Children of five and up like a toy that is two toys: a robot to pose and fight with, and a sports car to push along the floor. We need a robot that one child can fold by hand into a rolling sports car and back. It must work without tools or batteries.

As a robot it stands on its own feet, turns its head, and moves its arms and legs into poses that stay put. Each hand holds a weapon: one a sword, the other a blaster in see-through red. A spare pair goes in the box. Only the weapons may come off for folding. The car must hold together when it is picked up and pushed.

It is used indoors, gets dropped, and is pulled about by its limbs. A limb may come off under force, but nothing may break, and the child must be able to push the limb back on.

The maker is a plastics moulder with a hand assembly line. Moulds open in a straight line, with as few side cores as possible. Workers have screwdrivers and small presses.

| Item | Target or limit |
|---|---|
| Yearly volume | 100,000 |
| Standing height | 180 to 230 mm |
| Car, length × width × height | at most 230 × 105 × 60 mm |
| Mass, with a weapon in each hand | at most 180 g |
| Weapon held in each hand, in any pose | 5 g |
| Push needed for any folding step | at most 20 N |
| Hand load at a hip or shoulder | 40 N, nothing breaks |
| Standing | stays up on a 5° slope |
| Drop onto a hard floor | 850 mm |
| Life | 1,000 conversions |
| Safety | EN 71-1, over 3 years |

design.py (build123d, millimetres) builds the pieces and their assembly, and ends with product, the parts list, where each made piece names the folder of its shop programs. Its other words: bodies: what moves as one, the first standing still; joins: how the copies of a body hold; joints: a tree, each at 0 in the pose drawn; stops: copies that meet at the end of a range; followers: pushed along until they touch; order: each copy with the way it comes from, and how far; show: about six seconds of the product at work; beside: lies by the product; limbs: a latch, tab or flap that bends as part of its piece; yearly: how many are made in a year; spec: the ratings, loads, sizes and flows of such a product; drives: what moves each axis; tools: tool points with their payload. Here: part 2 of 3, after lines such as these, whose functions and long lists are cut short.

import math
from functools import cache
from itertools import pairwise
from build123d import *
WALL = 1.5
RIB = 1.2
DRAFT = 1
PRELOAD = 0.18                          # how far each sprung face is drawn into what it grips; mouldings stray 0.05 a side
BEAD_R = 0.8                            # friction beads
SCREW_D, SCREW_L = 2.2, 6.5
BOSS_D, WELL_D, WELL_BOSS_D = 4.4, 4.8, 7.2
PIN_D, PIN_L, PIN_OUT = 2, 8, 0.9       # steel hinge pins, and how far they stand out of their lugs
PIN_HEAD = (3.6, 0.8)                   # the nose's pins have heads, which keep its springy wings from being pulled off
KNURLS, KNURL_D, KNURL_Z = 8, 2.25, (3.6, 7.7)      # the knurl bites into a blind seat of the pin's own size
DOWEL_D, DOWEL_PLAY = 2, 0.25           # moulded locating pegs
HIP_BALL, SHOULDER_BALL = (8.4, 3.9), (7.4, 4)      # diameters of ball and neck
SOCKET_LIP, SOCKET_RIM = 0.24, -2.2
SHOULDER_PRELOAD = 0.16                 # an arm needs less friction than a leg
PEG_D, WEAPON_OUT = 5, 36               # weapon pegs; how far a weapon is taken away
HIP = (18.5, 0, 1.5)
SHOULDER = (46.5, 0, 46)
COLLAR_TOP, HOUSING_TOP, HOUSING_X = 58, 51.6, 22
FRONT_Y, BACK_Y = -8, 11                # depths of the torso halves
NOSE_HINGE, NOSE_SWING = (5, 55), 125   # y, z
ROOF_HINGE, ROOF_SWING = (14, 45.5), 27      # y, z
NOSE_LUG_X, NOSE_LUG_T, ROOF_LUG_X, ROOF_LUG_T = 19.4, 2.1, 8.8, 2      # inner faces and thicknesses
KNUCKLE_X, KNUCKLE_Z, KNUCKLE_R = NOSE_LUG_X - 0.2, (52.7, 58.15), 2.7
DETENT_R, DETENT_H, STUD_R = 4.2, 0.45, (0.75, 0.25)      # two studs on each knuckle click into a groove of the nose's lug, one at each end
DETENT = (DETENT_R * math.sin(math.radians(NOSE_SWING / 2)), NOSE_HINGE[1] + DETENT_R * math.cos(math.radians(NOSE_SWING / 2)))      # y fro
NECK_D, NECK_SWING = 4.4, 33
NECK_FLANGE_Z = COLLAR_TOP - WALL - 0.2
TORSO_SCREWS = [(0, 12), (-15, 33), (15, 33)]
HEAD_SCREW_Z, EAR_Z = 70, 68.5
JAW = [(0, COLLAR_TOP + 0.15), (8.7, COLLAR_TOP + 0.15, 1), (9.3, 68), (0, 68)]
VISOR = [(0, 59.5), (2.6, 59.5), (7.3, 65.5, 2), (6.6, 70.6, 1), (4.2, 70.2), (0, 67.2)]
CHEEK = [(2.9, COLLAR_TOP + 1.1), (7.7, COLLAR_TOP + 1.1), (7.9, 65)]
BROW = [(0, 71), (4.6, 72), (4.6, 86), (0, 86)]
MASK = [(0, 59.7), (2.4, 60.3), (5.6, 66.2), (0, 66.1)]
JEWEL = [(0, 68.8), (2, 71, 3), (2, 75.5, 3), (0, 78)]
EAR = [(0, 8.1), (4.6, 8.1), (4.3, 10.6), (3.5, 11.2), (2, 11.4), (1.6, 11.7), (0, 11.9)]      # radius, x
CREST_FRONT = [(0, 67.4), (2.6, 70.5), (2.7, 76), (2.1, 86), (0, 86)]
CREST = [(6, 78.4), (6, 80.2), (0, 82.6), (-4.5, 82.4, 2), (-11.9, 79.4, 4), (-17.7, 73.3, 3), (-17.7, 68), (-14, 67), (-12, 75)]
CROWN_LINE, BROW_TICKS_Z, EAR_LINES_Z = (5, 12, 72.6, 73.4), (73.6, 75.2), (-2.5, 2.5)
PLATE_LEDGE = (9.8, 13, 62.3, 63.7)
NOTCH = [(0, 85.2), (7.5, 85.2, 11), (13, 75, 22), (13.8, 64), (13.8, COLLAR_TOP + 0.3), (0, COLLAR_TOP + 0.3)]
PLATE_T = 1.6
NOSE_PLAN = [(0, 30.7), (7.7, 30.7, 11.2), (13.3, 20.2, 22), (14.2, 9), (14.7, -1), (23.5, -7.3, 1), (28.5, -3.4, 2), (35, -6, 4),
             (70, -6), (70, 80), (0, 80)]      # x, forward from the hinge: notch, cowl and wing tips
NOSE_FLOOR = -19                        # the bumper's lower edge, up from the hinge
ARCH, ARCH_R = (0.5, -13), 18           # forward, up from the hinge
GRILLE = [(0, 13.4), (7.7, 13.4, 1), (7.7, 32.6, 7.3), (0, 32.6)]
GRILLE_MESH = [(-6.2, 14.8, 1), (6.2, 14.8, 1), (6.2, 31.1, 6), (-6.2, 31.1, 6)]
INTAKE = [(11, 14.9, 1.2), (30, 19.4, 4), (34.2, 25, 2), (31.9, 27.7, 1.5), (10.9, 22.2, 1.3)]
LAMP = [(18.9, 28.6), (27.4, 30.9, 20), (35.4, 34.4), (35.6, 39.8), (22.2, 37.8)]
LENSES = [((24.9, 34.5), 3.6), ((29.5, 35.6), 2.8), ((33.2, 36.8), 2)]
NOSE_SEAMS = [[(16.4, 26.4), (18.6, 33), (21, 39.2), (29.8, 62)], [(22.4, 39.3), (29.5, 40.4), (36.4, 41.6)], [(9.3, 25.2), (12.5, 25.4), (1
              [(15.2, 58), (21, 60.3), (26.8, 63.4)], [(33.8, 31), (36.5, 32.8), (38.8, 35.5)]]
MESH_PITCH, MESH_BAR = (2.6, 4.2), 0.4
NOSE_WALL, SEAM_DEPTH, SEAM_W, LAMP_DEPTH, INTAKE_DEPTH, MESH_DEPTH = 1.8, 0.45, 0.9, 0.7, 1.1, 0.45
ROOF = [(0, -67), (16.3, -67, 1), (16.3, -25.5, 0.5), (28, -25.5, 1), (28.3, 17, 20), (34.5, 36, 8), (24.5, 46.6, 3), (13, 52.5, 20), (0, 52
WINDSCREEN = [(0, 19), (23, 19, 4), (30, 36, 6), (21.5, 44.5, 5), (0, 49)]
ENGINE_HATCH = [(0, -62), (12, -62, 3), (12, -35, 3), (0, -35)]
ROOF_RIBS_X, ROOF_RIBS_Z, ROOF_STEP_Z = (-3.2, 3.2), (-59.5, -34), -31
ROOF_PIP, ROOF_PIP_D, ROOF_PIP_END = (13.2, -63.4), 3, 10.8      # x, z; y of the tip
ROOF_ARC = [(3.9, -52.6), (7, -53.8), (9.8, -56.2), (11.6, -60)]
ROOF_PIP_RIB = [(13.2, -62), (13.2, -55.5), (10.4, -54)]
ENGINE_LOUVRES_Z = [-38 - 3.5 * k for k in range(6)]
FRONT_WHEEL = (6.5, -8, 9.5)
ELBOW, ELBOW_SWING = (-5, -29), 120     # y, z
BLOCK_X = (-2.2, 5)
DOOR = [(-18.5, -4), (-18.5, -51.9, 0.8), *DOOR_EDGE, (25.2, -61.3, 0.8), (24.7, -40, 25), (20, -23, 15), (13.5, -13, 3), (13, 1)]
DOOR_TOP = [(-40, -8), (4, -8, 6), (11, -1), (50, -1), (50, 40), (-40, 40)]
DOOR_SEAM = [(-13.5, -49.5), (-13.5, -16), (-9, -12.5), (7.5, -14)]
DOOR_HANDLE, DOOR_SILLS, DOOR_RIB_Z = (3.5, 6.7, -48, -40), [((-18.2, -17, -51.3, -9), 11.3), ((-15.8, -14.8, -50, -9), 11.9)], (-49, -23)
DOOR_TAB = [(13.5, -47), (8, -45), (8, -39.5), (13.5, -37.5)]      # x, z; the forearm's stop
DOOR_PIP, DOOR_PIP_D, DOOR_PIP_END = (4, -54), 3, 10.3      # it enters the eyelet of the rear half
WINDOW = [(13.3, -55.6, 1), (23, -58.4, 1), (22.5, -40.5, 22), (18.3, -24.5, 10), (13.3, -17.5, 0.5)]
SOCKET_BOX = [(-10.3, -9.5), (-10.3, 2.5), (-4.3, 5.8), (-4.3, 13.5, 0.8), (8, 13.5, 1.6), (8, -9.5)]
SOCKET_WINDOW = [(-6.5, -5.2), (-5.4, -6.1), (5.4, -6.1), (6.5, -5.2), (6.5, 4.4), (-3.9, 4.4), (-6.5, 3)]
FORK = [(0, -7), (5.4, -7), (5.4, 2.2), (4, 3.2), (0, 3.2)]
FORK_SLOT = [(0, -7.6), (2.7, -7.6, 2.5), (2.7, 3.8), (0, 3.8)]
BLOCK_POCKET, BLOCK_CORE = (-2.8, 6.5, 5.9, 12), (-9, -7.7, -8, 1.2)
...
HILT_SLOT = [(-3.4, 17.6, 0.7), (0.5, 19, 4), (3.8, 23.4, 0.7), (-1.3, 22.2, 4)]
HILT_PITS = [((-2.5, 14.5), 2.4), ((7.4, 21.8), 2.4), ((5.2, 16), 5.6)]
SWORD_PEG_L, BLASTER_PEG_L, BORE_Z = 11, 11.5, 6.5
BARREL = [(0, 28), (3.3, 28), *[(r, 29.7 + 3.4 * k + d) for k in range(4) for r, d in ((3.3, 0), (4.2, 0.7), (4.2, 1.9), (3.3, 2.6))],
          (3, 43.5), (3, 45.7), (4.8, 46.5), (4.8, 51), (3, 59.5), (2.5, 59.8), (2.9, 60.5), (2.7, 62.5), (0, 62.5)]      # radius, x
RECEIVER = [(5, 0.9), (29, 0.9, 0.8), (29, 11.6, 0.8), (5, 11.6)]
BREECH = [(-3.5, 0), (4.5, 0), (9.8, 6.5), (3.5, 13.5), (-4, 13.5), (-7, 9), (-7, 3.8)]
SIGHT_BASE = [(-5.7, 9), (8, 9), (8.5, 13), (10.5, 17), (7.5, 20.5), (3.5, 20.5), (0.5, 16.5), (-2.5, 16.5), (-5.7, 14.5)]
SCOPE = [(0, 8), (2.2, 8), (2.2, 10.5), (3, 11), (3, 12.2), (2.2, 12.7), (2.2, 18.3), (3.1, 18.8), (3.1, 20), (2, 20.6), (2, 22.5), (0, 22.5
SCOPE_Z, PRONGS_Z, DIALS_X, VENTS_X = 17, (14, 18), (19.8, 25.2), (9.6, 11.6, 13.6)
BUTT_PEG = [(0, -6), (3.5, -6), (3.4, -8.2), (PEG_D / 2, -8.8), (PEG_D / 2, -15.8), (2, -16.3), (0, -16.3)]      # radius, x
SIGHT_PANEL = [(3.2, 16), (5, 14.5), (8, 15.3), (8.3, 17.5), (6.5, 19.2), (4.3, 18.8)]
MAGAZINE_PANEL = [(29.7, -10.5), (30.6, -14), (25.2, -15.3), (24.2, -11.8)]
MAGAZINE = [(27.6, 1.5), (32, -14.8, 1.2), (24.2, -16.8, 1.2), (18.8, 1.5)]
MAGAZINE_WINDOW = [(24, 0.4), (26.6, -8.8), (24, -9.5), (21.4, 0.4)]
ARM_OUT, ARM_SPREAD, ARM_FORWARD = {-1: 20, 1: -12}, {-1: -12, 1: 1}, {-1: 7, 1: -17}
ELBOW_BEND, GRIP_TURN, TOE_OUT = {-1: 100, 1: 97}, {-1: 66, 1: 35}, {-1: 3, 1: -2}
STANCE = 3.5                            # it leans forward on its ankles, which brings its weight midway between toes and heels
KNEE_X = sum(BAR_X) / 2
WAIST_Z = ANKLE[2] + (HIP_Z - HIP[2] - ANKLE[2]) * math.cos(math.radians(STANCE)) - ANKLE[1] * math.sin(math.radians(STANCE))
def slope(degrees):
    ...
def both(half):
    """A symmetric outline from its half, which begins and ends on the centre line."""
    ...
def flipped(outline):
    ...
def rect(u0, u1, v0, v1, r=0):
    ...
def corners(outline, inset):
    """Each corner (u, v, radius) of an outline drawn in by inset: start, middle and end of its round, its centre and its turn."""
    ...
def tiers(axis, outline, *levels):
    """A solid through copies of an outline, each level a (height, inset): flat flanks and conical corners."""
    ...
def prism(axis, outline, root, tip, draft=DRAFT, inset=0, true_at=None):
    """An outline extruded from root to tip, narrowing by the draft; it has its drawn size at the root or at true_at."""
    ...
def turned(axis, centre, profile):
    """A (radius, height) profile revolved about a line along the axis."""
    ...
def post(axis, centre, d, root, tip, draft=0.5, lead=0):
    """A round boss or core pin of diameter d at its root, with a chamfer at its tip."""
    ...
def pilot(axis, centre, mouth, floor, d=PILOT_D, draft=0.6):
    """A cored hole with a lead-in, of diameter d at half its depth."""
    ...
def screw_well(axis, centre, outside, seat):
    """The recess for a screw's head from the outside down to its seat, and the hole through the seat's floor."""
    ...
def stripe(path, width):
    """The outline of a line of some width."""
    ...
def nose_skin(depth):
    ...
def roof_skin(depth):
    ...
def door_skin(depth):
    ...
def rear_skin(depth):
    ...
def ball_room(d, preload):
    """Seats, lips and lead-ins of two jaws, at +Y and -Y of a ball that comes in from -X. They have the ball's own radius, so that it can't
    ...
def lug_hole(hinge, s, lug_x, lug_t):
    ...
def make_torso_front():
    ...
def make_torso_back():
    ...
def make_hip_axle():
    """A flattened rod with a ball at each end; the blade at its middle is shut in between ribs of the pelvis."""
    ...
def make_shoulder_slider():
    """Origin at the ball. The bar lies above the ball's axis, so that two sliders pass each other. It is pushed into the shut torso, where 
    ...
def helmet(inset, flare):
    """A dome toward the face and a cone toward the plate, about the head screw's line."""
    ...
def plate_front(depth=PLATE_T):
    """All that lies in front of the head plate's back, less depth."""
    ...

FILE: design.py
@cache
def head_outside():
    with BuildPart() as head:
        add(helmet(0, -DRAFT))
        add(tiers("y", both(JAW), (15, 0.3), (0, 0), (-9, 0.2), (-12.5, 0.9)))
        add([prism("y", outline, -12, -13.5, 25) for outline in (CHEEK, flipped(CHEEK))])
        add(helmet(-0.5, -DRAFT) & tiers("y", both(BROW), (15, 0.4), (0, 0), (-20, 0.5)))
        add(plate_front(), mode=Mode.INTERSECT)
        for s in (-1, 1):
            add(tiers("y", rect(*sorted(s * x for x in CROWN_LINE[:2]), *CROWN_LINE[2:]), (15, -0.15), (0, 0), (-20, -0.2)) - helmet(0.35, -DRAFT), mode=Mode.SUBTRACT)
            add([prism("y", rect(*sorted((s * 2, s * 4.7)), z - 0.3, z + 0.3), -20, -9, DRAFT, 0, -14) - helmet(-0.1, -DRAFT) for z in BROW_TICKS_Z], mode=Mode.SUBTRACT)
        add(prism("y", both(VISOR), -22, -10.8, 4, 0, -14) - helmet(0.8, 0), mode=Mode.SUBTRACT)
        add(tiers("y", both(MASK), (-6, 0), (-13.6, 0.2), (-15.6, 1.5)))
        add(prism("y", rect(-1.2, 1.2, 62.3, 66.3), -12, -16.3, 4))       # nose guard
        add(prism("y", rect(-1.7, 1.7, COLLAR_TOP + 0.4, 62), -6, -15.4, 2))       # chin
        add(prism("x", CREST, -5, 5, 0) & tiers("y", both(CREST_FRONT), (8, 0.3), (0, 0), (-20, 0.5)))
        add(prism("y", both(JEWEL), -9, -19, 2) & prism("x", CREST, -5, 5, 0, -0.7))
        for s in (-1, 1):
            add(turned("x", (0, EAR_Z), [(r, s * x) for r, x in EAR]))
            add([tiers("y", [(s * 10.8, EAR_Z + z), (s * 12, EAR_Z + z - 0.8), (s * 12, EAR_Z + z + 0.8)], (5, -0.1), (0, 0), (-5, -0.1)) for z in EAR_LINES_Z], mode=Mode.SUBTRACT)
        add(turned("z", (0, 0), [(0, NECK_FLANGE_Z - 1.6), (3.6, NECK_FLANGE_Z - WALL), (3.6, NECK_FLANGE_Z - 0.25), (3.3, NECK_FLANGE_Z), (NECK_D / 2, NECK_FLANGE_Z),
                                 (NECK_D / 2, COLLAR_TOP + 1), (0, COLLAR_TOP + 1)]))       # neck
    return head.part


def head_room():
    return helmet(2, 0.6) + prism("y", both(JAW), 16, -9.5, 0.6, 1.7, 0)


@cache
def make_head():
    with BuildPart() as head:
        add(head_outside())
        add(head_room() - post("y", (0, HEAD_SCREW_Z), BOSS_D + 0.1, -17, 2), mode=Mode.SUBTRACT)
        add(pilot("y", (0, HEAD_SCREW_Z), 2, -7), mode=Mode.SUBTRACT)
    return head.part


@cache
def make_head_plate():
    """It closes the head, and fills the bonnet's notch in car form."""
    with BuildPart() as plate:
        add((prism("y", both(NOTCH), 14, 2, DRAFT, 0.1) & plate_front(0)) - plate_front())
        add(post("y", (0, HEAD_SCREW_Z), WELL_BOSS_D + 0.2, 12, 2) & plate_front(PLATE_T / 2))
        add(prism("y", rect(-5.5, 5.5, COLLAR_TOP + 1.9, COLLAR_TOP + 3.1), 13, 9.5) & plate_front(PLATE_T / 2))       # key
        ledges = [prism("y", rect(*sorted(s * x for x in PLATE_LEDGE[:2]), *PLATE_LEDGE[2:]), 14, 9, 3, 0, 11.5) for s in (-1, 1)]
        add([(ledge & plate_front(PLATE_T / 2)) - plate_front(PLATE_T + 0.6) for ledge in ledges])
        add(screw_well("y", (0, HEAD_SCREW_Z), 14, 2 + WALL), mode=Mode.SUBTRACT)
    return plate.part


# ================================================================ nose and roof
NOSE_FRAME = Pos(0, *NOSE_HINGE) * Rot(NOSE_SWING, 0, 0)       # its y is the car's up, its z the car's forward


@cache
def nose_bounds():
    """What the rim, the notch and the wheel arches leave of the nose's skin."""
    arches = post("x", ARCH[::-1], 2 * ARCH_R, -80, 80, 0)
    return NOSE_FRAME * (prism("y", both(NOSE_PLAN), NOSE_FLOOR, 90, 0) - arches)


def clipped(points, edge):
    """What lies of a convex polygon inside another that runs anticlockwise."""
    for a, b in zip(edge, edge[1:] + edge[:1]):
        inside = [((b - a).conjugate() * (p - a)).imag for p in points]
        kept = []
        for k, p in enumerate(points):
            if inside[k] * inside[k - 1] < 0:
                kept.append(p + (points[k - 1] - p) * inside[k] / (inside[k] - inside[k - 1]))
            kept += [p] * (inside[k] >= 0)
        points = kept
    return [p for k, p in enumerate(points) if abs(p - points[k - 1]) > 0.2]


@cache
def nose_face(depth):
    return min(nose_skin(depth).faces().filter_by(GeomType.BSPLINE), key=lambda f: f.center().Y)


def on_nose(p, sunk=0, depth=0):
    """The plane that touches the nose's skin, taken at a depth, over the place p = x + iz; it is sunk along the draw."""
    at, normal = nose_face(depth).find_intersection_points(Axis((p.real, -40, p.imag), (0, 1, 0)))[0]
    return Plane(at + Vector(0, sunk, 0), z_dir=normal * -math.copysign(1, normal.Y))


def draped(outline, *levels):
    """A solid along the draw whose flanks follow the nose's skin, each level a (depth, inset)."""
    def ring(inset, place):
        found = [[place(p) for p in (*c[:3], (c[2] + d[0]) / 2, d[0])] for c, d in pairwise(corners(outline, inset) + corners(outline, inset)[:1])]
        return Wire([edge for c in found for edge in [Edge.make_three_point_arc(*c[:3]) for _ in range(c[0] != c[2])] + [Edge.make_spline(c[2:])]])
    rings = [ring(inset, lambda p: on_nose(p, sunk).origin) for sunk, inset in levels]
    front, back = (ring(inset, lambda p: Vector(p.real, y, p.imag)) for y, (_, inset) in ((-36, levels[0]), (6, levels[-1])))
    return Solid.make_loft([front, *rings, back], ruled=True)


def shut_line(path):
    """A V groove along a curve on the nose's skin."""
    curve, sections = Edge.make_spline(path), []
    for t in (k / 8 for k in range(9)):
        p, across = complex(*tuple(curve @ t)[:2]), 1j * complex(*tuple(curve % t)[:2]) * SEAM_W
        sections.append(Wire.make_polygon([on_nose(p + across, -SEAM_DEPTH).origin, on_nose(p, SEAM_DEPTH).origin, on_nose(p - across, -SEAM_DEPTH).origin]))
    return Solid.make_loft(sections)


def mesh(outline, turn):
    """The diamond pits in the floor of an opening of the nose."""
    (wide, high), edge = MESH_PITCH, [p for c in corners(outline, 0.9) for p in c[:3]]
    middle, way = sum(edge) / len(edge), complex(math.cos(math.radians(turn)), math.sin(math.radians(turn)))
    size, pits = 1 - MESH_BAR * math.hypot(wide, high) / (wide * high), []
    for i in range(-8, 9):
        for j in range(-8 + i % 2, 9, 2):
            tips = clipped([middle + way * complex((i + a * size) * wide / 2, (j + b * size) * high / 2) for a, b in ((1, 0), (0, 1), (-1, 0), (0, -1))], edge)
            if sum((a.conjugate() * b).imag for a, b in zip(tips, tips[1:] + tips[:1])) > 2:
                centre = sum(tips) / len(tips)
                floor = on_nose(centre, 0, INTAKE_DEPTH)
                reach = [Vector(p.real, -(p.real * floor.z_dir.X + p.imag * floor.z_dir.Z) / floor.z_dir.Y, p.imag) for p in (tip - centre for tip in tips)]
                rings = [Wire.make_polygon([floor.origin + r * share + Vector(0, sunk, 0) for r in reach]) for sunk, share in ((-0.15, 1.05), (MESH_DEPTH, 0.62))]
                pits.append(Solid.make_loft(rings, ruled=True))
    return pits


@cache
def make_nose():
    openings, lamps = [(GRILLE_MESH, 0), (INTAKE, 104), (flipped(INTAKE)[::-1], -104)], [LAMP, flipped(LAMP)]
    with BuildPart() as nose:
        add(nose_skin(0) & nose_bounds())
        pads = Compound([prism("y", outline, -34, 6, DRAFT, -0.8, -22) for outline in [outline for outline, _ in openings] + lamps])
        add(nose_skin(NOSE_WALL) - pads.cut(nose_skin(NOSE_WALL + 0.8)), mode=Mode.SUBTRACT)
        add((draped(both(GRILLE), (-1.2, 0.5), (0.4, -0.5)) & nose_skin(-0.8)) - nose_skin(1))
        add((NOSE_FRAME * prism("y", rect(-37, 37, 25, 60), NOSE_FLOOR, NOSE_FLOOR + 1.5, 0) & nose_skin(-0.5)) - nose_skin(1))       # lip
        add(nose_lugs())
        add([lug_hole(NOSE_HINGE, s, NOSE_LUG_X, NOSE_LUG_T) for s in (-1, 1)], mode=Mode.SUBTRACT)
        add([shut_line(line) for path in NOSE_SEAMS for line in (path, flipped(path))], mode=Mode.SUBTRACT)
        add([draped(lamp, (-0.3, -0.3), (1.4, 0.9)) - nose_skin(LAMP_DEPTH) for lamp in lamps], mode=Mode.SUBTRACT)
        lenses = [(on_nose(complex(s * x, z), 0, LAMP_DEPTH), d / 2) for (x, z), d in LENSES for s in (-1, 1)]
        add([seat * turned("z", (0, 0), [(0, -0.3), (r + 0.3, -0.3), (r - 0.45, 0.45), (0, 0.6)]) for seat, r in lenses])
        add([draped(outline, (-0.3, -0.3), (1.9, 0.75)) - nose_skin(INTAKE_DEPTH) for outline, _ in openings], mode=Mode.SUBTRACT)
        add([pit for outline, turn in openings for pit in mesh(outline, turn)], mode=Mode.SUBTRACT)
    return nose.part


def nose_lugs():
    """Their lower edge stops the nose on the chest and their upper corner stops it in car form. The groove takes a stud of the knuckle."""
    (y, z), wide, lugs = NOSE_HINGE, 2 * STUD_R[0] - STUD_R[1], []
    side = [(-14, HOUSING_TOP - 0.55), (y + 3.2, HOUSING_TOP + 0.3, 3), (y + 3.1, z + 1.7, 3), (y + 0.2, z + 6.4), (-14, z + 6.9)]
    for s in (-1, 1):
        lug = prism("x", side, -30, 30, 0) & prism("y", rect(*sorted((s * NOSE_LUG_X, s * (NOSE_LUG_X + NOSE_LUG_T))), 45, 70), -14, 10, 0.5, 0, y)
        groove = [(s * (NOSE_LUG_X + depth), DETENT[1] + half) for depth, half in ((-DETENT_H, -wide), (DETENT_H, -STUD_R[1]), (DETENT_H, STUD_R[1]), (-DETENT_H, wide))]
        lugs.append((lug & nose_skin(1)) - prism("y", groove, 10, y - DETENT[0] - STUD_R[0] - 0.2, 0.5, 0, y - DETENT[0]))
    return lugs


@cache
def make_roof():
    y, z = ROOF_HINGE
    with BuildPart() as roof:
        add(prism("y", both(ROOF), 34, 4, DRAFT, 0, 25) & roof_skin(0))
        add(roof_skin(WALL), mode=Mode.SUBTRACT)
        add(Compound([prism("y", both(pane), 34, 10, 0) for pane in (WINDSCREEN, ENGINE_HATCH)]).cut(roof_skin(SEAM_DEPTH)), mode=Mode.SUBTRACT)
        add(Compound([prism("y", rect(-10, 10, at - 0.6, at + 0.6), 34, 10, 0) for at in ENGINE_LOUVRES_Z]).cut(roof_skin(SEAM_DEPTH)) & roof_skin(0))
        ribs = [prism("y", rect(x - 0.55, x + 0.55, *ROOF_RIBS_Z), 30, 12, DRAFT, 0, 21) for x in ROOF_RIBS_X]
        ribs.append(prism("y", rect(-15.8, 15.8, ROOF_STEP_Z - 0.55, ROOF_STEP_Z + 0.55), 30, 20, DRAFT, 0, 26))
        add([(rib & roof_skin(0.8)) - roof_skin(WALL + 1) for rib in ribs])
        beads = [prism("y", stripe(line, 0.9), 24, 12, DRAFT, 0, 18) for path in (ROOF_ARC, ROOF_PIP_RIB) for line in (path, flipped(path))]
        add([(bead & roof_skin(0.8)) - roof_skin(WALL + 0.5) for bead in beads])
        add([post("y", (s * ROOF_PIP[0], ROOF_PIP[1]), ROOF_PIP_D + 0.1, 19, ROOF_PIP_END, 0.5, 0.6) & roof_skin(0.8) for s in (-1, 1)])
        for s in (-1, 1):       # hinge lugs that run on as the ribs on which the roof shuts
            r = KNUCKLE_R
            side = [(30, z + r + 0.9), (y - r, z + r - 0.15, r - 0.1), (y - r, z - 1.25, r - 0.1), (y + 2.5, z - 5.6), (y + 2.5, z - 13), (BACK_Y, z - 17), (BACK_Y, z - 20), (30, z - 30)]
            cheeks = rect(*sorted((s * ROOF_LUG_X, s * (ROOF_LUG_X + ROOF_LUG_T))), 10, 60)
            add(prism("x", side, -20, 20, 0) & prism("y", cheeks, 30, 10, 0.5, 0, y) & roof_skin(0.8))
            add(lug_hole(ROOF_HINGE, s, ROOF_LUG_X, ROOF_LUG_T), mode=Mode.SUBTRACT)
    return roof.part


# ================================================================ arms
def door_top():
    """The room of the front wheel, above the door and outside its block."""
    return prism("x", DOOR_TOP, 30, BLOCK_X[1], 3, 0, 14)


def block_pocket():
    return prism("x", rect(*BLOCK_POCKET, 0.5), BLOCK_X[1] + 1, BLOCK_X[0] + WALL)


def socket_window():
    return prism("x", SOCKET_WINDOW, BLOCK_X[1] + 1, BLOCK_X[0] - 1, 0.5, 0, 0)


@cache
def make_left_door():
    (inner, outer), seat, stop = BLOCK_X, EYE_X[1] + RING_GAP, ELBOW[0] + FOREARM_Y + 0.1
    with BuildPart() as door:
        add(prism("x", DOOR, 16, -4, DRAFT, 0, 13) & door_skin(0))
        add(door_skin(WALL), mode=Mode.SUBTRACT)
        add(Compound([prism("x", o, 18, 0, 0) for o in (stripe(DOOR_SEAM, 0.6), WINDOW)]).cut(door_skin(SEAM_DEPTH)), mode=Mode.SUBTRACT)
        add(tiers("x", rect(*DOOR_HANDLE, 1.5), (13.5, 0), (15, 0.2), (15.6, 0.9)))
        fittings = [*[prism("x", rect(*sill), 14, edge) for sill, edge in DOOR_SILLS],
                    prism("x", rect(stop, stop + RIB, *DOOR_RIB_Z), 15, 11.5, DRAFT, 0, 11),
                    prism("y", DOOR_TAB, -5, 5, 0) & prism("x", rect(stop, stop + RIB, -60, -30), 15, 5, DRAFT, 0, 11),
                    turned("x", ELBOW, [(0, 15), (3.6, 15), (3.5, seat), (SPIGOT_D / 2, seat), (SPIGOT_D / 2, EYE_X[0] + 0.2), (SPIGOT_D / 2 - 0.2, EYE_X[0]), (0, EYE_X[0])]),
                    post("x", DOOR_PIP, DOOR_PIP_D + 0.05, 15, DOOR_PIP_END, 0.5, 0.7),
                    prism("x", UPPER_ARM, 15, inner + 0.7, 0.6, 0, 5) - prism("x", UPPER_ARM_ROOM, -5, 16, 0.6, 0, 5)]
        add([piece & door_skin(WALL / 2) for piece in fittings])
        add(prism("x", SOCKET_BOX, outer, inner))
        add(prism("x", WHEEL_LUG, outer, outer - JOURNAL_L + 2 * END_FLOAT))
        add([socket_window(), block_pocket(), prism("x", rect(*BLOCK_CORE), inner - 1, outer - WALL, 0.6, 0, 0), door_top()], mode=Mode.SUBTRACT)
        add(prism("x", both(FORK), inner, outer, 0.5, 0, 0))
        add(prism("x", both(FORK_SLOT), inner - 1, outer, 0.5, 0, 0), mode=Mode.SUBTRACT)
        add(ball_room(SHOULDER_BALL[0], SHOULDER_PRELOAD), mode=Mode.SUBTRACT)
        add(pilot("x", FRONT_WHEEL[1:], outer - JOURNAL_L + 2 * END_FLOAT, outer + 1, BEARING_D, 0), mode=Mode.SUBTRACT)
        add(pilot("x", ELBOW, EYE_X[0], 12.5, ELBOW_PILOT_D), mode=Mode.SUBTRACT)
    return door.part


@cache
def make_right_door():
    with BuildPart() as door:
        add(mirror(make_left_door(), Plane.YZ, mode=Mode.PRIVATE))
    return door.part


def forearm_bounds():
    return prism("x", FOREARM_RIM + [(-30, -70), (-30, 20)], -20, 30, 0)


def forearm_room():
    wrist = prism("y", rect(3, 8.5, GRIP[1] + PEG_D / 2 + WALL, -38), FOREARM_Y + 2, HAND_Y + WALL, 0.6, 0, FOREARM_Y)
    return prism("y", FOREARM_ROOM, FOREARM_Y + 2, WALL - FOREARM_Y, 0.6, 0, FOREARM_Y) + wrist


def grip_room():
    (x, z), half = GRIP, GRIP_OPENING / 2
    mouth = [(x - half, z), (x + half, z), (x + half, z - 4), (x + half + 0.6, z - 7), (x - half - 0.6, z - 7), (x - half, z - 4)]
    slit = prism("y", rect(x - GRIP_SLIT_W / 2, x + GRIP_SLIT_W / 2, z, z + GRIP_SLIT_L, GRIP_SLIT_W / 2 - 0.1), 5, -FOREARM_Y, 0.6, 0, -2)       # it lets the fingers spring from the wrist
    return prism("y", mouth, 5, HAND_Y, 0.6, 0, 0) + post("y", GRIP, GRIP_D, 5, HAND_Y, 0) + slit


@cache
def make_left_forearm():
    """Origin on the elbow's axis; it hangs down, hollow side to the back."""
    top = -FOREARM_Y
    with BuildPart() as forearm:
        add(tiers("y", FOREARM, (FOREARM_Y + 1, 0), (0.2, 0.1), (0, 0.3), (top + 0.5, 0.4), (top, 0.75)))
        add(prism("y", HAND, 4, HAND_Y, 1.5))
        add([turned("y", at, [(0, top + 0.2), (3.3, top + 0.2), (3.1, top - 0.7), (2.3, top - 0.7), (2.1, top - 0.2), (1.1, top - 0.2), (0.9, top - 0.8), (0, top - 0.8)]) for at in FOREARM_DIALS])
        add(prism("y", FOREARM_PANEL, top + 0.2, top - 0.7, 20))
        add(prism("y", FOREARM_PANEL, top - 0.8, top - 0.1, 20, 0.9), mode=Mode.SUBTRACT)
        add(forearm_bounds(), mode=Mode.INTERSECT)
        r = EYE_D / 2
        eye = prism("x", [(-r, -7.5), (r, -7.5), (r - 0.2, r, r - 0.25), (0.2 - r, r, r - 0.25)], 0, 12, 0)
        add(eye & tiers("y", rect(*EYE_X, -9, 6), (-5, 0.05), (0, 0), (5, 0.05)) & prism("x", [(-6, -8), (r - 0.4, -8), (r - 0.1, 6), (-6, 6)], -1, 13, 0))
        pads = [post("y", at, 2, top, FOREARM_Y + 3) for at in FOREARM_PADS]
        add([post("x", (0, 0), EYE_HOLE_D, 0, 12, 0), forearm_room() - pads, grip_room()], mode=Mode.SUBTRACT)
    return forearm.part


@cache
def make_right_forearm():
    with BuildPart() as forearm:
        add(mirror(make_left_forearm(), Plane.YZ, mode=Mode.PRIVATE))
    return forearm.part


# ================================================================ legs
def thigh_bounds():
    return prism("y", [(THIGH_RIM[0][0], 30), *THIGH_RIM, (40, -90), (40, 30)], -40, 40, 0)


def thigh_room():
    return prism("x", both(THIGH_ROOM_SIDE), -15, 9, 0.6, 0, BAR_X[0]) & prism("y", THIGH_ROOM_FLANK, -20, 20, 0)


def catch(way):
    """The slit, bump and deep back of one sprung catch beside the slot: way 1 holds the leg drawn out, -1 holds it pushed in."""
    seat = SLOT_LOW + LEG_TRAVEL if way < 0 else SLOT_LOW - ROCK_SHIFT
    y, tip = SLOT_W / 2, seat + way * CATCH_TIP
    root = tip + way * CATCH_L[way]
    back = [(y + CATCH_TIP_T, tip, CATCH_TIP_R), (y + CATCH_T, root)]
    slit = [(y - 1, tip), *back, (y + CATCH_T + CATCH_SLIT, root),
            (y + CATCH_TIP_T + CATCH_SLIT, tip - way * CATCH_SLIT, CATCH_TIP_R + CATCH_SLIT), (y - 1, tip - way * CATCH_SLIT)]
    bump = [(y + 0.2, tip), (y, tip), (y - CATCH_RAMP, tip + way * CATCH_RAMP, CATCH_R), (y, tip + way * 2 * CATCH_RAMP), (y + 0.2, tip + way * 2 * CATCH_RAMP)]
    finger = [(y, tip), *back, (BAR_Y - 1, root), (BAR_Y - 1, root + way * CATCH_ROOT), (y, root + way * CATCH_ROOT)]
    return [outline if way > 0 else flipped(outline) for outline in (slit, bump, finger)]


@cache
def thigh_outside():
    with BuildPart() as thigh:
        add(prism("x", both(THIGH_SIDE), -15, 9, 0.6, 0.1, BAR_X[0]))
        add(prism("y", THIGH_FLANK + [(-20, 10), (-20, -80)], -20, 20, 0), mode=Mode.INTERSECT)
        for s in (-1, 1):
            for z, x in THIGH_GROOVES:
                add(prism("x", [(s * 8.6, z - 0.2), (s * 9.5, z - 0.7), (s * 9.5, z + 0.7), (s * 8.6, z + 0.2)], 9, x, 0), mode=Mode.SUBTRACT)
    return thigh.part


@cache
def make_thigh():
    """Open on its inner side; the same piece, turned round, serves for both legs."""
    wall, deep, floor, half, jaw = BAR_X[1] - WALL, BAR_X[1] - CATCH_DEPTH, THIGH_ROOM_FLANK[9][0], YOKE_GAP / 2, HIP_BALL[0] / 2 + RIB
    with BuildPart() as thigh:
        add(thigh_outside() & thigh_bounds())
        add(thigh_room() - prism("x", rect(-12, 12, THIGH_RIB_Z - RIB / 2, THIGH_RIB_Z + RIB / 2), 9, THIGH_RIB_X, 0.5, 0, 0), mode=Mode.SUBTRACT)
        yoke = prism("x", rect(-jaw, jaw, -YOKE_H / 2, YOKE_H / 2, 0.8), floor + 0.6, SOCKET_RIM, 0.6, 0, 0)
        gap = [(-4, -half - 0.1), (floor - 0.35, -half, 2.5), (floor - 0.35, half, 2.5), (-4, half + 0.1)]
        add(yoke.cut(prism("z", gap, -8, 8, 0), *ball_room(HIP_BALL[0], PRELOAD)))
        ends = SLOT_LOW - SLOT_W / 2 - ROCK_SHIFT, SLOT_LOW + LEG_TRAVEL + SLOT_W / 2
        add(prism("x", rect(-SLOT_W / 2, SLOT_W / 2, *ends, SLOT_W / 2 - 0.1), wall - 1, 7, 0), mode=Mode.SUBTRACT)
        add(prism("x", rect(-STOP_RIB_Y, STOP_RIB_Y, ends[0] - 0.1 - STOP_RIB_T, ends[0] - 0.1, 0.5), wall, deep, 0.5))
        for way in (-1, 1):
            slit, bump, finger = catch(way)
            add(prism("x", slit, wall - 1, 7, 0), mode=Mode.SUBTRACT)
            add([prism("x", bump, wall, BAR_X[1], 0), prism("x", finger, wall, deep, 0.5)])
    return thigh.part


def knee_badge(way):
    """Half of the hexagon on the shin: way 1 on the rear half, -1 on the cover."""
    outline = [(SHIN_SEAM + way * u, z) for u, z in KNEE_BADGE]
    steps = tiers("y", outline, (SHIN_FRONT + 0.5, -0.6), (SHIN_FRONT - 0.4, 0.3)) + tiers("y", outline, (SHIN_FRONT - 0.3, 1.1), (SHIN_FRONT - 1, 1.7))
    return steps & prism("x", rect(SHIN_FRONT - 1, 0, 30, 70), SHIN_SEAM, SHIN_SEAM + way * 12)

def bar_opening(way=-1):
    """The bar's way through the top of the cover (-1) or of the rear half (1); it lets the shin rock sideways."""
    end = SHIN_SEAM + way * BAR_W / 2
    return prism("x", rect(-BAR_Y - 0.15, BAR_Y + 0.15, SHIN_TOP - WALL - 0.3, SHIN_TOP + 1), SHIN_SEAM - way, end + way * BAR_PLAY, 0.5, 0, end)


def wheel_well(grow=0):
    y, z = REAR_WHEEL[1:]
    outline = [(-45, z - WELL_R - 0.6), (y + WELL_R, z - WELL_R + 0.3, WELL_R - 0.6), (y + WELL_R, z + WELL_R - 0.3, WELL_R - 0.6), (-45, z + WELL_R + 0.6)]
    return prism("x", outline, 60, WELL_X - grow, 2, -grow, WELL_X)


def underside(depth):
    return prism("x", rect(SHIN_FRONT + depth, 60, -30, 130), -10, 60, DRAFT, 0, SHIN_SEAM)


@cache
def rear_bounds():
    """What the centre seam, the deck's edge and the openings of the underside leave of the rear half's skin."""
    with BuildPart() as bounds:
        add(prism("y", DECK_EDGE + [(70, DECK_EDGE[-1][1]), (70, -12)], -50, 50, 0))
        opening = [(-5, -20), (RECESS_X, -20), (RECESS_X, RECESS_TOP), (SHIN_SEAM, RECESS_TOP + 0.1), (SHIN_SEAM, SHIN_TOP), (40.3, SHIN_TOP + (40.3 - SHIN_SEAM) * slope(0.5)), (40.3, 120), (-5, 120)]
        add(prism("y", opening, -60, 0, 0) & prism("x", rect(-70, ANKLE[1] - 3.55, -30, 130), -6, 45, 0.6, 0, RECESS_X), mode=Mode.SUBTRACT)
    return bounds.part


def door_room(depth=0):
    """Where the door lies in car form, and depth more below it."""
    return prism("x", DOOR_SEAT, 75, 20, DRAFT, -SEAM_GAP - depth, 39.5) & prism("z", FLANGE + [(75, 30), (75, -30)], 70, 130, 0)


def past_deck_tab():
    return prism("y", DECK_TAB_END + [(46, 120), (16, 120)], 15, 40, 0)


def fork(gap, tip, root):
    """Two fingers along X at +Z and -Z of the origin, free from tip to root; from there on, thin webs tie them to the skin at +Y."""
    fingers, (w, t, web), grown = [], (size / 2 for size in (FORK_W, FORK_T, WEB_T)), (tip + 3 - 44) * slope(0.5)
    for s in (-1, 1):
        section = [(y, z + s * (gap + FORK_T) / 2) for y, z in ((-w, -t), (w - 0.8, -t), (w, -web), (w, web), (w - 0.8, t), (-w, t))]
        tie = [(y, z + s * (gap + FORK_T) / 2) for y, z, _ in rect(0, 6, -web, web)]
        fingers.append(tiers("x", section, (tip, 0.3), (tip + 0.5, 0.02), (44, grown)) + prism("x", tie, 44, root, 0.5, 0.05, root))
    return fingers


def seam_places():
    """The pegs' axes, each with its Y toward the skin: the one under the deck is held lengthwise, the one in the tail upright."""
    return [Pos(0, *DECK_PEG), Pos(0, *TAIL_PEG) * Rot(-90, 0, 0)]


ROOF_FORK_PLACE = Pos(0, ROOF_FORK_Y, ROOF_PIP[1] - SHOULDER[2] + CAR_DROP)


def under_skin(pieces):
    """Bosses and ribs, cut off where they meet the skin or the wheel well."""
    return [(piece - wheel_well(WALL / 2)) & rear_skin(WALL / 2) for piece in pieces]


@cache
def rear_half():
    y, z = REAR_WHEEL[1:]
    guide, journal, ankle = SHIN_SEAM + (BAR_W + BAR_PLAY) / 2, WELL_X - JOURNAL_L + 2 * END_FLOAT, ANKLE[0] + ANKLE_HALF
    with BuildPart() as rear:
        add(rear_bounds().fuse(prism("x", HEEL_LIP, SHIN_X + WALL - 0.2, DECK_EDGE[0][0]), door_room(WALL)) & underside(0) & rear_skin(0))
        behind_scoop = prism("x", SCOOP, 60, 30, DRAFT, -WALL, 42) - rear_skin(WALL + SCOOP_DEPTH)
        add(((underside(WALL) - wheel_well(WALL)) & rear_skin(WALL)) - behind_scoop - door_room(WALL), mode=Mode.SUBTRACT)
        add([wheel_well(), door_room(), past_deck_tab()], mode=Mode.SUBTRACT)
        add(prism("x", SCOOP, 60, 30, 10, 0, 42) - rear_skin(SCOOP_DEPTH), mode=Mode.SUBTRACT)
        marks = [prism("x", rect(8, 20, at - 0.35, at + 0.35), 45, -1, 0.3, 0, 30) for at in DECK_GROOVES_Z]
        marks += [prism("x", rect(*FUEL_CAP, 1.5), 45, FUEL_CAP_X, DRAFT, 0, 35), prism("x", stripe(TAIL_LINE, 0.8), 45, 26, 0.5, 0, 32)]
        add(Compound(marks).cut(rear_skin(SEAM_DEPTH)), mode=Mode.SUBTRACT)
        (ey, ez), r = EYELET, EYELET_R
        eyelet = prism("x", [(ey - r - 0.6, ez - 9), (ey + r + 0.6, ez - 9), (ey + r - 0.2, ez + r, r - 0.3), (ey - r + 0.2, ez + r, r - 0.3)], FLANGE[2][0], FLANGE[2][0] + RIB, 3)
        add((eyelet & door_room(WALL / 2)) - pilot("x", EYELET, FLANGE[2][0] + RIB, 36, DOOR_PIP_D + EYELET_PLAY, 0))
        top = prism("x", rect(SHIN_FRONT + 1, 30, SHIN_TOP - WALL, SHIN_TOP), 46, SHIN_SEAM, 0.5, 0, SHIN_SEAM)
        inside = [top - bar_opening(1),       # bosses and guides
                  *[post("x", at, SHIN_BOSS_D, root, end) for at, root, end in zip(SHIN_SCREWS, (WELL_X - 1, 44), SHIN_SCREWS_X)],
                  post("x", (y, z), BEARING_D + 2 * WALL, WELL_X - 1, journal, 2),
                  post("x", ANKLE[1:], TRUNNION_D + 2 * WALL, 44, ankle),
                  prism("x", rect(ANKLE[1] - 2.2, ANKLE[1] + 2.2, ANKLE[2] + 1.7, z - WELL_R), 44, WELL_X - WALL + 0.2)]
        wedge = [(guide, KNEE_Z), (guide + WEDGE_L * slope(KNEE_ROCK), KNEE_Z - WEDGE_L), (45, KNEE_Z - WEDGE_L - 1), (45, KNEE_Z)]
        inside += [prism("y", wedge, -10, 10, 0) & prism("x", rect(s * WEDGE_Y - 0.5, s * WEDGE_Y + 0.5, 30, 70), 45, 20, 0.5, 0, guide) for s in (-1, 1)]
        inside += [ROOF_FORK_PLACE * finger for finger in fork(ROOF_PIP_D - 2 * PRELOAD, *ROOF_FORK_X)]
        add(under_skin(inside))
        add(knee_badge(1))
        holes = [pilot("x", SHIN_SCREWS[0], SHIN_SCREWS_X[0], WELL_X - WALL), pilot("x", SHIN_SCREWS[1], SHIN_SCREWS_X[1], 41), pilot("x", ANKLE[1:], ankle, 41, TRUNNION_D + TRUNNION_PLAY - 0.15, 0.5)]
        add([hole & rear_skin(WALL) for hole in holes] + [pilot("x", (y, z), journal, 36, BEARING_D, 0)], mode=Mode.SUBTRACT)
    return rear.part


@cache
def make_left_rear_half():
    with BuildPart() as rear:
        add(rear_half())
        add(under_skin([place * finger for place in seam_places() for finger in fork(DOWEL_D - 2 * PRELOAD, *SEAM_FORK_X)]))
    return rear.part


@cache
def make_right_rear_half():
    """Its pegs run on as thin rods, each on a web."""
    rod = post("x", (0, 0), DOWEL_D + 0.7, 40, -PEG_L, 0.5, 0.5) + prism("x", rect(0, 6, -WEB_T / 2, WEB_T / 2), 40, 0.3, 0.5, 0, 0.3)
    with BuildPart() as rear:
        add(mirror(rear_half().fuse(*under_skin([place * rod for place in seam_places()])), Plane.YZ, mode=Mode.PRIVATE))
    return rear.part


def shin_rooms():
    """The bar's channel, and a room in front of its guide wall."""
    top, side = SHIN_TOP - WALL, BAR_Y + 0.1
    channel = [(-side, top), (side, top), (side, 11.6, 1.4), (-2.1, 11.6), (-2.1, 18.4), (-side, 26.9)]
    return [prism("x", outline, 26, SHIN_X + WALL, 0.5, 0, 15) for outline in (channel, rect(SHIN_FRONT + WALL, -side - WALL, RECESS_TOP + WALL, top))]


def foot_recess():
    return prism("x", [(-45, RECESS_TOP), *RECESS_BACK, (-3.6, -10), (-45, -10)], 26, SHIN_X + WALL, 0.6, 0, SHIN_SEAM)


@cache
def shin_outside():
    x = SHIN_X
    with BuildPart() as cover:
        add(prism("x", [(SHIN_FRONT, SHIN_TOP), (SHIN_BACK, SHIN_TOP), (SHIN_BACK, 10, 3), (SHIN_FRONT + 1, 10, 3), (SHIN_FRONT, RECESS_TOP - 2)], SHIN_SEAM, x))
        add(knee_badge(-1))
        add(prism("x", SHIN_PANEL, x + 0.2, x - 0.3, 20))
        add([prism("x", stripe(path, 0.8), x + 0.2, x - 0.6, 10) for path in SHIN_RODS])
        add([turned("x", at, [(1.1, x + 0.2), (2.4, x + 0.2), (2.2, x - 0.9), (1.3, x - 0.9)]) for at in SHIN_EYES])
        add(tiers("x", SHIN_BLISTER, (x + 0.2, 0), (x - 0.8, 0.2), (x - 1.2, 0.7)))
        add([prism("x", rect(y, y + 1.1, *SHIN_FINS_Z), x + 0.2, x - 0.8, 12) for y in SHIN_FINS_Y])
        add(turned("x", ANKLE[1:], [(0, x + 0.2), (2.8, x + 0.2), (2.7, x - 1), (2.1, x - 1.8), (1, x - 2.3), (0, x - 2.4)]))
    return cover.part


def shin_wells():
    return [screw_well("x", at, SHIN_X - 2, end - WALL) for at, end in zip(SHIN_SCREWS, SHIN_SCREWS_X)]


def ankle_pit():
    """The bearing of the foot's inner trunnion, under the dome."""
    side = ANKLE[0] - ANKLE_HALF
    return pilot("x", ANKLE[1:], side + PRELOAD, side - TRUNNION_L - 0.3, TRUNNION_D + TRUNNION_PLAY)


@cache
def make_left_shin_cover():
    guide, floor, side = SHIN_SEAM - BAR_W / 2 - BAR_PLAY / 4, SHIN_X + WALL, ANKLE[0] - ANKLE_HALF + PRELOAD
    with BuildPart() as cover:
        add(shin_outside())
        add([*shin_rooms(), foot_recess()], mode=Mode.SUBTRACT)
        add(prism("x", stripe([(-BAR_Y - 0.1 - WALL / 2, RECESS_TOP - 0.3), (-BAR_Y - 0.1 - WALL / 2, 26.7), (-3.1, 18.6)], WALL - 0.1), SHIN_SEAM - 1, RECESS_X - 0.5))
        add([post("x", at, WELL_BOSS_D + 0.2, SHIN_X + 1, end) for at, end in zip(SHIN_SCREWS, SHIN_SCREWS_X)])
        add([prism("x", rect(-BAR_Y - 0.5, BAR_Y + 0.5, z, z + RIB), SHIN_X + 1, guide) for z in BAR_RIBS_Z])       # the bar runs on these
        add([post("x", (s * (BAR_Y - PRELOAD + BEAD_R - 0.04), BAR_BEAD_Z), 2 * BEAD_R, floor - 0.2, SHIN_SEAM - 0.2, 0.5, 0.45) for s in (-1, 1)])
        add([prism("x", rect(y, -BAR_Y - WALL + 0.3, z, z + RIB), SHIN_X + 1, 17) for y, z in RECESS_RIBS])
        add(turned("x", ANKLE[1:], [(0, floor - 0.1), (3.1, floor - 0.1), (2.1, side), (0, side)]))       # it presses on the foot; the cover's wall is the spring
        add(Pos(0, *ANKLE[1:]) * tiers("x", ANKLE_CAM, (floor - 0.1, (floor - 0.1 - side) / slope(35)), (side + ANKLE_CAM_H, ANKLE_CAM_H / slope(35))))
        add([bar_opening(), ankle_pit(), *shin_wells()], mode=Mode.SUBTRACT)
    return cover.part


@cache
def make_right_shin_cover():
    with BuildPart() as cover:
        add(mirror(make_left_shin_cover(), Plane.YZ, mode=Mode.PRIVATE))
    return cover.part


def foot_bounds():
    return prism("x", FOOT_RIM + [(20, 20), (-45, 20)], -30, 30, 0)


def shoe():
    """The foot's body: a rounded vamp on a welt, and the ankle behind it."""
    sole, half = -ANKLE[2], FOOT_W / 2
    sections = []
    for height, wide, toe, r in VAMP:
        with BuildSketch(Plane.XY.offset(sole + height), mode=Mode.PRIVATE) as section:
            with Locations((0, (toe - 9) / 2)):
                Rectangle(wide, -9 - toe)
            fillet(section.vertices().group_by(Axis.Y)[0], r)
        sections.append(section.sketch.face().outer_wire())
    welt = prism("z", [(0.15 - half, TOE_Y, 5.6), (half - 0.15, TOE_Y, 5.6), (half - 0.15, -10), (0.15 - half, -10)], sole - 1, sole + WELT_H)
    side = [(-12.6, sole - 1), (-12.5, -4.6, 0.8), (-2, 3.4, 3.4), (3.4, 3.4, 3.4), (3.5, sole - 1)]
    ankle = prism("x", side, -10, 10, 0) & prism("z", rect(-half, half, -20, 10), sole - 2, 5, 0.6, 0, sole)
    return ankle.fuse(Solid.make_loft(sections), welt)


def foot_room():
    half, sole = FOOT_W / 2 - WALL - 0.2, -ANKLE[2]
    ankle = prism("x", [(-10.9, sole - 3), (-10.8, -5.9), (-1.3, 1.9, 1.5), (1.9, 1.9, 1.5), (2, sole - 3)], -10, 10, 0) & prism("z", rect(-half, half, -20, 10), sole - 4, 5, 0.6, 0, sole)
    toe = prism("x", [(-22.7, sole - 3), (-22.5, sole + 1.3), (-19.6, sole + 3.7, 6), (-14.5, sole + 5), (-9, sole + 5), (-9, sole - 3)], -10, 10, 0)
    plan = tiers("z", both([(0, -22.5), (3.2, -22.5, 3), (half - 0.3, -15, 10), (half - 0.3, -8), (0, -8)]), (sole - 4, -0.1), (sole + 2.2, 0.1), (sole + 5.2, 1.7))
    return ankle + (toe & plan)


@cache
def make_foot():
    """Origin at the ankle's pivot; hollow below."""
    with BuildPart() as foot:
        add(shoe() & foot_bounds())
        add(foot_room(), mode=Mode.SUBTRACT)
        add([post("x", (0, 0), TRUNNION_D, s * (ANKLE_HALF - 1), s * (ANKLE_HALF + TRUNNION_L), 0, 0.4) for s in (-1, 1)])
        add([prism("z", stripe(line, 0.6), 0, -12, 0.5) - Pos(0, 0, -0.45) * shoe() for line in (TOE_CAP, flipped(TOE_CAP))], mode=Mode.SUBTRACT)
    return foot.part


# ================================================================ wheels
@cache
def wheel_outside():
    r, (low, high) = WHEEL_D / 2, DISC_Z
    with BuildPart() as wheel:
        with BuildSketch(Plane.XZ):
            with BuildLine():
                Polyline((0, 0), (r, 0), (r - 0.15, WHEEL_W - 1.6))
                RadiusArc((r - 0.15, WHEEL_W - 1.6), (r - 1.6, WHEEL_W), -1.6)
                Polyline((r - 1.6, WHEEL_W), (0, WHEEL_W), (0, 0))
            make_face()
        revolve(axis=Axis.Z)
        with PolarLocations(0, TREADS):
            add(prism("z", [(r - 0.55, -0.25), (r + 0.5, -1), (r + 0.5, 1), (r - 0.55, 0.25)], WHEEL_W, 2.8, 0.6), mode=Mode.SUBTRACT)
        with PolarLocations(0, RIM_SLOTS):
            add(prism("z", rect(r - 3.1, r - 2.1, -1.5, 1.5, 0.45), WHEEL_W + 0.1, WHEEL_W - 0.7, 3), mode=Mode.SUBTRACT)
        spokes = [Rot(0, 0, 180 * k / (SPOKES // 2)) * prism("z", rect(-r, r, -0.8, 0.8), high - 1, WHEEL_W + 1, 2) for k in range(SPOKES // 2)]
        dish = turned("z", (0, 0), [(4.6, high), (r - 4.2, high), (r - 3.9, WHEEL_W + 0.5), (4.3, WHEEL_W + 0.5)])
        add(dish.cut(*spokes), mode=Mode.SUBTRACT)
        add(post("z", (0, 0), 6, WHEEL_W + 0.5, high + 0.5, 2), mode=Mode.SUBTRACT)
    return wheel.part


def wheel_room():
    r, low = WHEEL_D / 2 - WALL, DISC_Z[0]
    return turned("z", (0, 0), [(0, -1), (r, -1), (r - 0.2, low + 1.6), (r - 1.3, low + 1.6), (r - 1.5, low), (0, low)])


def hub_well():
    return screw_well("z", (0, 0), WHEEL_W, HUB_FLOOR + WALL)


def axle_flat(play=0):
    return prism("z", rect(AXLE_FLAT + play, 5, -3, 3), HUB_FLOOR + 1, HUB_END + 1.3 + play, 0.5, 0, HUB_FLOOR)


@cache
def make_wheel():
    r, low = WHEEL_D / 2 - WALL, DISC_Z[0]
    with BuildPart() as wheel:
        add(wheel_outside())
        add(wheel_room(), mode=Mode.SUBTRACT)
        add(post("z", (0, 0), HUB_D + 0.2, low + 0.2, HUB_END, 1))
        with PolarLocations(0, 4):
            add(prism("z", rect(2, r + 0.3, -RIB / 2, RIB / 2), low + 1.8, 3.5, 0.6) - prism("z", rect(0, r - 2, -2, 2), low + 0.5, low + 3, 0))
        add([pilot("z", (0, 0), HUB_END, HUB_FLOOR, AXLE_D + HUB_PLAY, 0.5) - axle_flat(HUB_PLAY), hub_well()], mode=Mode.SUBTRACT)
    return wheel.part


def axle_core():
    head = HUB_END - JOURNAL_L - RIB
    return post("z", (0, 0), 3, head - 1, head + 2, 2)


@cache
def make_stub_axle():
    """In the wheel's coordinates. It passes through its bearing from inside, and the wheel is screwed onto its end."""
    head, r = HUB_END - JOURNAL_L, AXLE_D / 2
    with BuildPart() as axle:
        with BuildSketch(Plane.XZ):
            Polygon((0, head - RIB), (AXLE_HEAD_D / 2 - 0.05, head - RIB), (AXLE_HEAD_D / 2, head), (r + 0.04, head), (r - 0.04, HUB_FLOOR - 0.4),
                    (r - 0.4, HUB_FLOOR), (0, HUB_FLOOR), align=None)
        revolve(axis=Axis.Z)
        add([axle_flat(), axle_core(), pilot("z", (0, 0), HUB_FLOOR, HUB_FLOOR + WALL - SCREW_L - 1)], mode=Mode.SUBTRACT)
    return axle.part


# ================================================================ weapons
def two_faced(outline, half, bevel):
    """A relief that stands out alike from both faces of a weapon."""
    return tiers("y", outline, (-half, bevel), (0, 0), (half, bevel))


def sunk(outline, floor, bevel=0.2):
    return [tiers("y", outline, (s * 4, 0), (s * floor, bevel)) for s in (-1, 1)]


def dimples(at, d, floor):
    return [post("y", at, d + 0.3, s * 4, s * floor, 4) for s in (-1, 1)]


def peg(length):
    """A 5 mm peg below the origin, fluted on both faces to keep its wall even."""
    return post("z", (0, 0), PEG_D, 0.2, -length, 0, 0.5).cut(*sunk(rect(-0.65, 0.65, -length - 1, -1), 1.4, 0.1))


@cache
def make_sword():
    with BuildPart() as sword:
        add(two_faced(SWORD, 0.75, 0.2))
        add(two_faced(SWORD_BLADE, 1.15, 0.4))
        add(two_faced(SWORD_PANEL, 1.5, 0.3))
        add(two_faced(SWORD_SPINE, 1.8, 0.35))
        add(two_faced(SWORD_HILT, 2.1, 0.4))
        add([pit for at, d in SWORD_PITS for pit in dimples(at, d, 1.3)] + [pit for at, d in HILT_PITS for pit in dimples(at, d, 1.4)], mode=Mode.SUBTRACT)
        add(sunk(HILT_SLOT, 1.4), mode=Mode.SUBTRACT)
        add(turned("y", HILT_PITS[-1][0], [(0, -2), (1.7, -2), (2, 0), (1.7, 2), (0, 2)]))
        rings = [(r, 3.6 * k + z) for k in range(3) for r, z in ((2.2, 0), (3, 0.4), (3, 1.1), (2.2, 1.6))]
        add(turned("z", (0, 0), [(0, 0), (3, 0), *rings[2:], (2.2, 11.5), (0, 13)]))
        add(peg(SWORD_PEG_L))
    return sword.part


def blaster_cores():
    """Pockets in the far face that keep the wall even."""
    z = BORE_Z
    pockets = [(rect(31, 44, z - 1.3, z + 1.3, 1), 1.2, 0), ([(47.5, z - 3, 1), (58, z - 1.5, 1), (58, z + 1.5, 1), (47.5, z + 3, 1)], 0.8, 0),
               (rect(10.5, 27.2, 2.8, 9.7, 1), 1.2, 0), (BREECH, 1.6, 2), (rect(-15, -8.5, z - 0.7, z + 0.7), 0.6, 0)]
    return [prism("y", outline, -6, floor, DRAFT, inset) for outline, floor, inset in pockets]


@cache
def make_blaster():
    with BuildPart() as blaster:
        add(tiers("y", RECEIVER, (-3.2, 1), (-2.2, 0.1), (0, 0), (2.2, 0.1), (3.2, 1)))
        add(tiers("y", BREECH, (-3.8, 1.2), (-2.6, 0.1), (0, 0), (2.6, 0.1), (3.8, 1.2)))
        add(two_faced(SIGHT_BASE, 2.1, 0.5))
        add(two_faced(MAGAZINE, 1.8, 0.3))
        add(tiers("y", MAGAZINE_WINDOW, (-2, -0.15), (0, 0), (2, -0.15)), mode=Mode.SUBTRACT)
        add(turned("x", (0, BORE_Z), BARREL))
        add(turned("x", (0, BORE_Z), BUTT_PEG))
        add(turned("x", (0, SCOPE_Z), SCOPE))
        add(two_faced(rect(21.7, 24.3, 11, 20.4, 0.5), 2.1, 0.15))
        add([post("x", (0, z), 3, 24, 29.8, 0, 0.3) for z in PRONGS_Z])
        add(peg(BLASTER_PEG_L))
        add(turned("y", (0, BORE_Z), [(2.9, 3.5), (4.4, 3.5), (4.1, 4.6), (3.2, 4.6)]))
        add([turned("y", (x, BORE_Z), [(1.4, 3), (2.6, 3), (2.4, 3.8), (1.6, 3.8)]) for x in DIALS_X])
        add([prism("y", stripe([(x, 3), (x + 2.8, 9.8)], 1), 3, 3.8, 10) for x in VENTS_X])
        add(sunk(SIGHT_PANEL, 1.5), mode=Mode.SUBTRACT)
        add(sunk(MAGAZINE_PANEL, 1.3), mode=Mode.SUBTRACT)
        add(blaster_cores(), mode=Mode.SUBTRACT)
    return blaster.part


# ================================================================ bought parts
def tapping_screw(d, head_d, length):
    with BuildPart() as screw:
        with BuildSketch(Plane.XZ):
            flange = [(head_d / 2, 0), (head_d / 2, 0.5), (2.1, 0.6)] if head_d > 4.2 else [(2.1, 0)]
            Polygon((0, -length), (0.2, -length), (d / 2, 1.8 - length), (d / 2, 0), *flange, (2.1, 1.05), (1.4, 1.8), (0, 1.8), align=None)
        revolve(axis=Axis.Z)
        with Locations((0, 0, 1.8)), PolarLocations(0, 2, angular_range=180):
            Box(2.4, 0.5, 2, mode=Mode.SUBTRACT)
    return screw.part


def make_screw():
    return tapping_screw(SCREW_D, 4.2, SCREW_L)


def make_elbow_screw():
    return tapping_screw(ELBOW_SCREW_D, FLANGE_D, ELBOW_SCREW_L)


def make_friction_ring():
    with BuildPart() as ring:
        Torus((SPIGOT_D + RING_CORD) / 2, RING_CORD / 2)
    return ring.part


def make_roof_pin():
    """Along z from its outer end."""
    with BuildPart() as pin:
        Cylinder(PIN_D / 2, PIN_L, align=(Align.CENTER, Align.CENTER, Align.MIN))
        chamfer(pin.edges().sort_by(Axis.Z)[-1], 0.3)
        with PolarLocations(0, KNURLS):
            add(prism("z", [(PIN_D / 2 - 0.1, -0.2), (KNURL_D / 2, 0), (PIN_D / 2 - 0.1, 0.2)], *KNURL_Z, 0))
    return pin.part


def make_nose_pin():
    with BuildPart() as pin:
        add(make_roof_pin())
        add(post("z", (0, 0), PIN_HEAD[0], 0, -PIN_HEAD[1], 0, 0.3))
    return pin.part


SIDES = {"Right": -1, "Left": 1}
UPRIGHT = Rot(STANCE, 0, 0)
TRUNK = Pos(0, 0, WAIST_Z) * UPRIGHT


def sided(s, point):
    return Pos(s * point[0], point[1], point[2])


def outward(s):
    """Lays a piece's z axis along the side's outward x."""
    return Rot(0, s * 90, 0)


def slider_place(s):
    return TRUNK * sided(s, SHOULDER) * Rot(0, 90 * (1 - s), 0)


def arm(s):
    return TRUNK * sided(s, SHOULDER) * Rot(0, -s * ARM_SPREAD[s], 0) * Rot(0, 0, s * ARM_OUT[s]) * Rot(-ARM_FORWARD[s], 0, 0)


def forearm(s):
    return arm(s) * Pos(0, *ELBOW) * Rot(-ELBOW_BEND[s], 0, 0)


def weapon(s):
    return forearm(s) * Pos(s * GRIP[0], HAND_Y, GRIP[1]) * Rot(90, 0, 0) * Rot(0, 0, 90 * (s - 1) + GRIP_TURN[s])


def thigh(s):
    return Pos((TRUNK * sided(s, HIP)).position) * Rot(0, 0, s * TOE_OUT[s]) * UPRIGHT * Rot(0, -s * KNEE_ROCK, 0)


def shin(s):
    return thigh(s) * Pos(s * KNEE_X, 0, -KNEE_DROP) * Rot(0, s * KNEE_ROCK, 0) * Pos(-s * SHIN_SEAM, 0, -KNEE_Z)


def wheel_places():
    return [arm(s) * sided(s, FRONT_WHEEL) * outward(s) for s in (-1, 1)] + [shin(s) * sided(s, REAR_WHEEL) * outward(s) for s in (-1, 1)]


def pin_places(hinge, lug_outside):
    return [TRUNK * Pos(s * (lug_outside + PIN_OUT), *hinge) * outward(-s) for s in (-1, 1)]


def screw_places():
    torso = [TRUNK * Pos(x, -WALL, z) * Rot(90, 0, 0) for x, z in TORSO_SCREWS]
    shins = [shin(s) * Pos(s * (x - WALL), *at) * outward(-s) for s in (-1, 1) for at, x in zip(SHIN_SCREWS, SHIN_SCREWS_X)]
    return [*torso, TRUNK * Pos(0, 2 + WALL, HEAD_SCREW_Z) * Rot(-90, 0, 0), *shins]


def laid_down(part, x, y, turn, face):
    """A weapon lying on the floor, with its +y (1) or -y (-1) face up."""
    return Pos(x, y, part.bounding_box().max.Y) * Rot(0, 0, turn) * Rot(90 * face, 0, 0)


if __name__ == "__main__":
    assembly = Compound(children=[
        TRUNK * make_torso_back(),  # Torso back-1
        TRUNK * make_torso_front(),  # Torso front-1
        TRUNK * Pos(0, 0, HIP[2]) * make_hip_axle(),  # Hip axle-1
        *[slider_place(s) * make_shoulder_slider() for s in (-1, 1)],  # Shoulder slider
        TRUNK * make_head(),  # Head-1
        TRUNK * make_head_plate(),  # Head plate-1
        TRUNK * make_nose(),  # Nose-1
        TRUNK * make_roof(),  # Roof-1
        *[place * make_nose_pin() for place in pin_places(NOSE_HINGE, NOSE_LUG_X + NOSE_LUG_T)],  # Nose pin
        *[place * make_roof_pin() for place in pin_places(ROOF_HINGE, ROOF_LUG_X + ROOF_LUG_T)],  # Roof pin
        arm(-1) * make_right_door(),  # Right door-1
        arm(1) * make_left_door(),  # Left door-1
        forearm(-1) * make_right_forearm(),  # Right forearm-1
        forearm(1) * make_left_forearm(),  # Left forearm-1
        *[arm(s) * Pos(s * EYE_X[0], *ELBOW) * outward(-s) * make_elbow_screw() for s in (-1, 1)],  # Elbow screw
        *[arm(s) * Pos(s * (EYE_X[1] + RING_GAP / 2), *ELBOW) * outward(s) * make_friction_ring() for s in (-1, 1)],  # Friction ring
        *[thigh(s) * Rot(0, 0, 90 * (1 - s)) * make_thigh() for s in (-1, 1)],  # Thigh
        shin(-1) * make_right_rear_half(),  # Right rear half-1
        shin(1) * make_left_rear_half(),  # Left rear half-1
        shin(-1) * make_right_shin_cover(),  # Right shin cover-1
        shin(1) * make_left_shin_cover(),  # Left shin cover-1
        *[shin(s) * sided(s, ANKLE) * UPRIGHT.inverse() * make_foot() for s in (-1, 1)],  # Foot
        *[place * make_wheel() for place in wheel_places()],  # Wheel
        *[place * make_stub_axle() for place in wheel_places()],  # Stub axle
        *[place * Pos(0, 0, HUB_FLOOR + WALL) * make_screw() for place in wheel_places()],  # Wheel screw
        *[place * make_screw() for place in screw_places()],  # Screw
        weapon(1) * make_sword(),  # Sword-1
        weapon(-1) * make_blaster(),  # Blaster-1
        laid_down(make_sword(), -115, -45, 8, -1) * make_sword(),  # Sword-2
        laid_down(make_blaster(), -87, -35, 90, 1) * make_blaster(),  # Blaster-2
    ])

LIME, GREY, ORANGE = "#b8e818 plastic", "#62666c plastic", "#d9842e plastic"
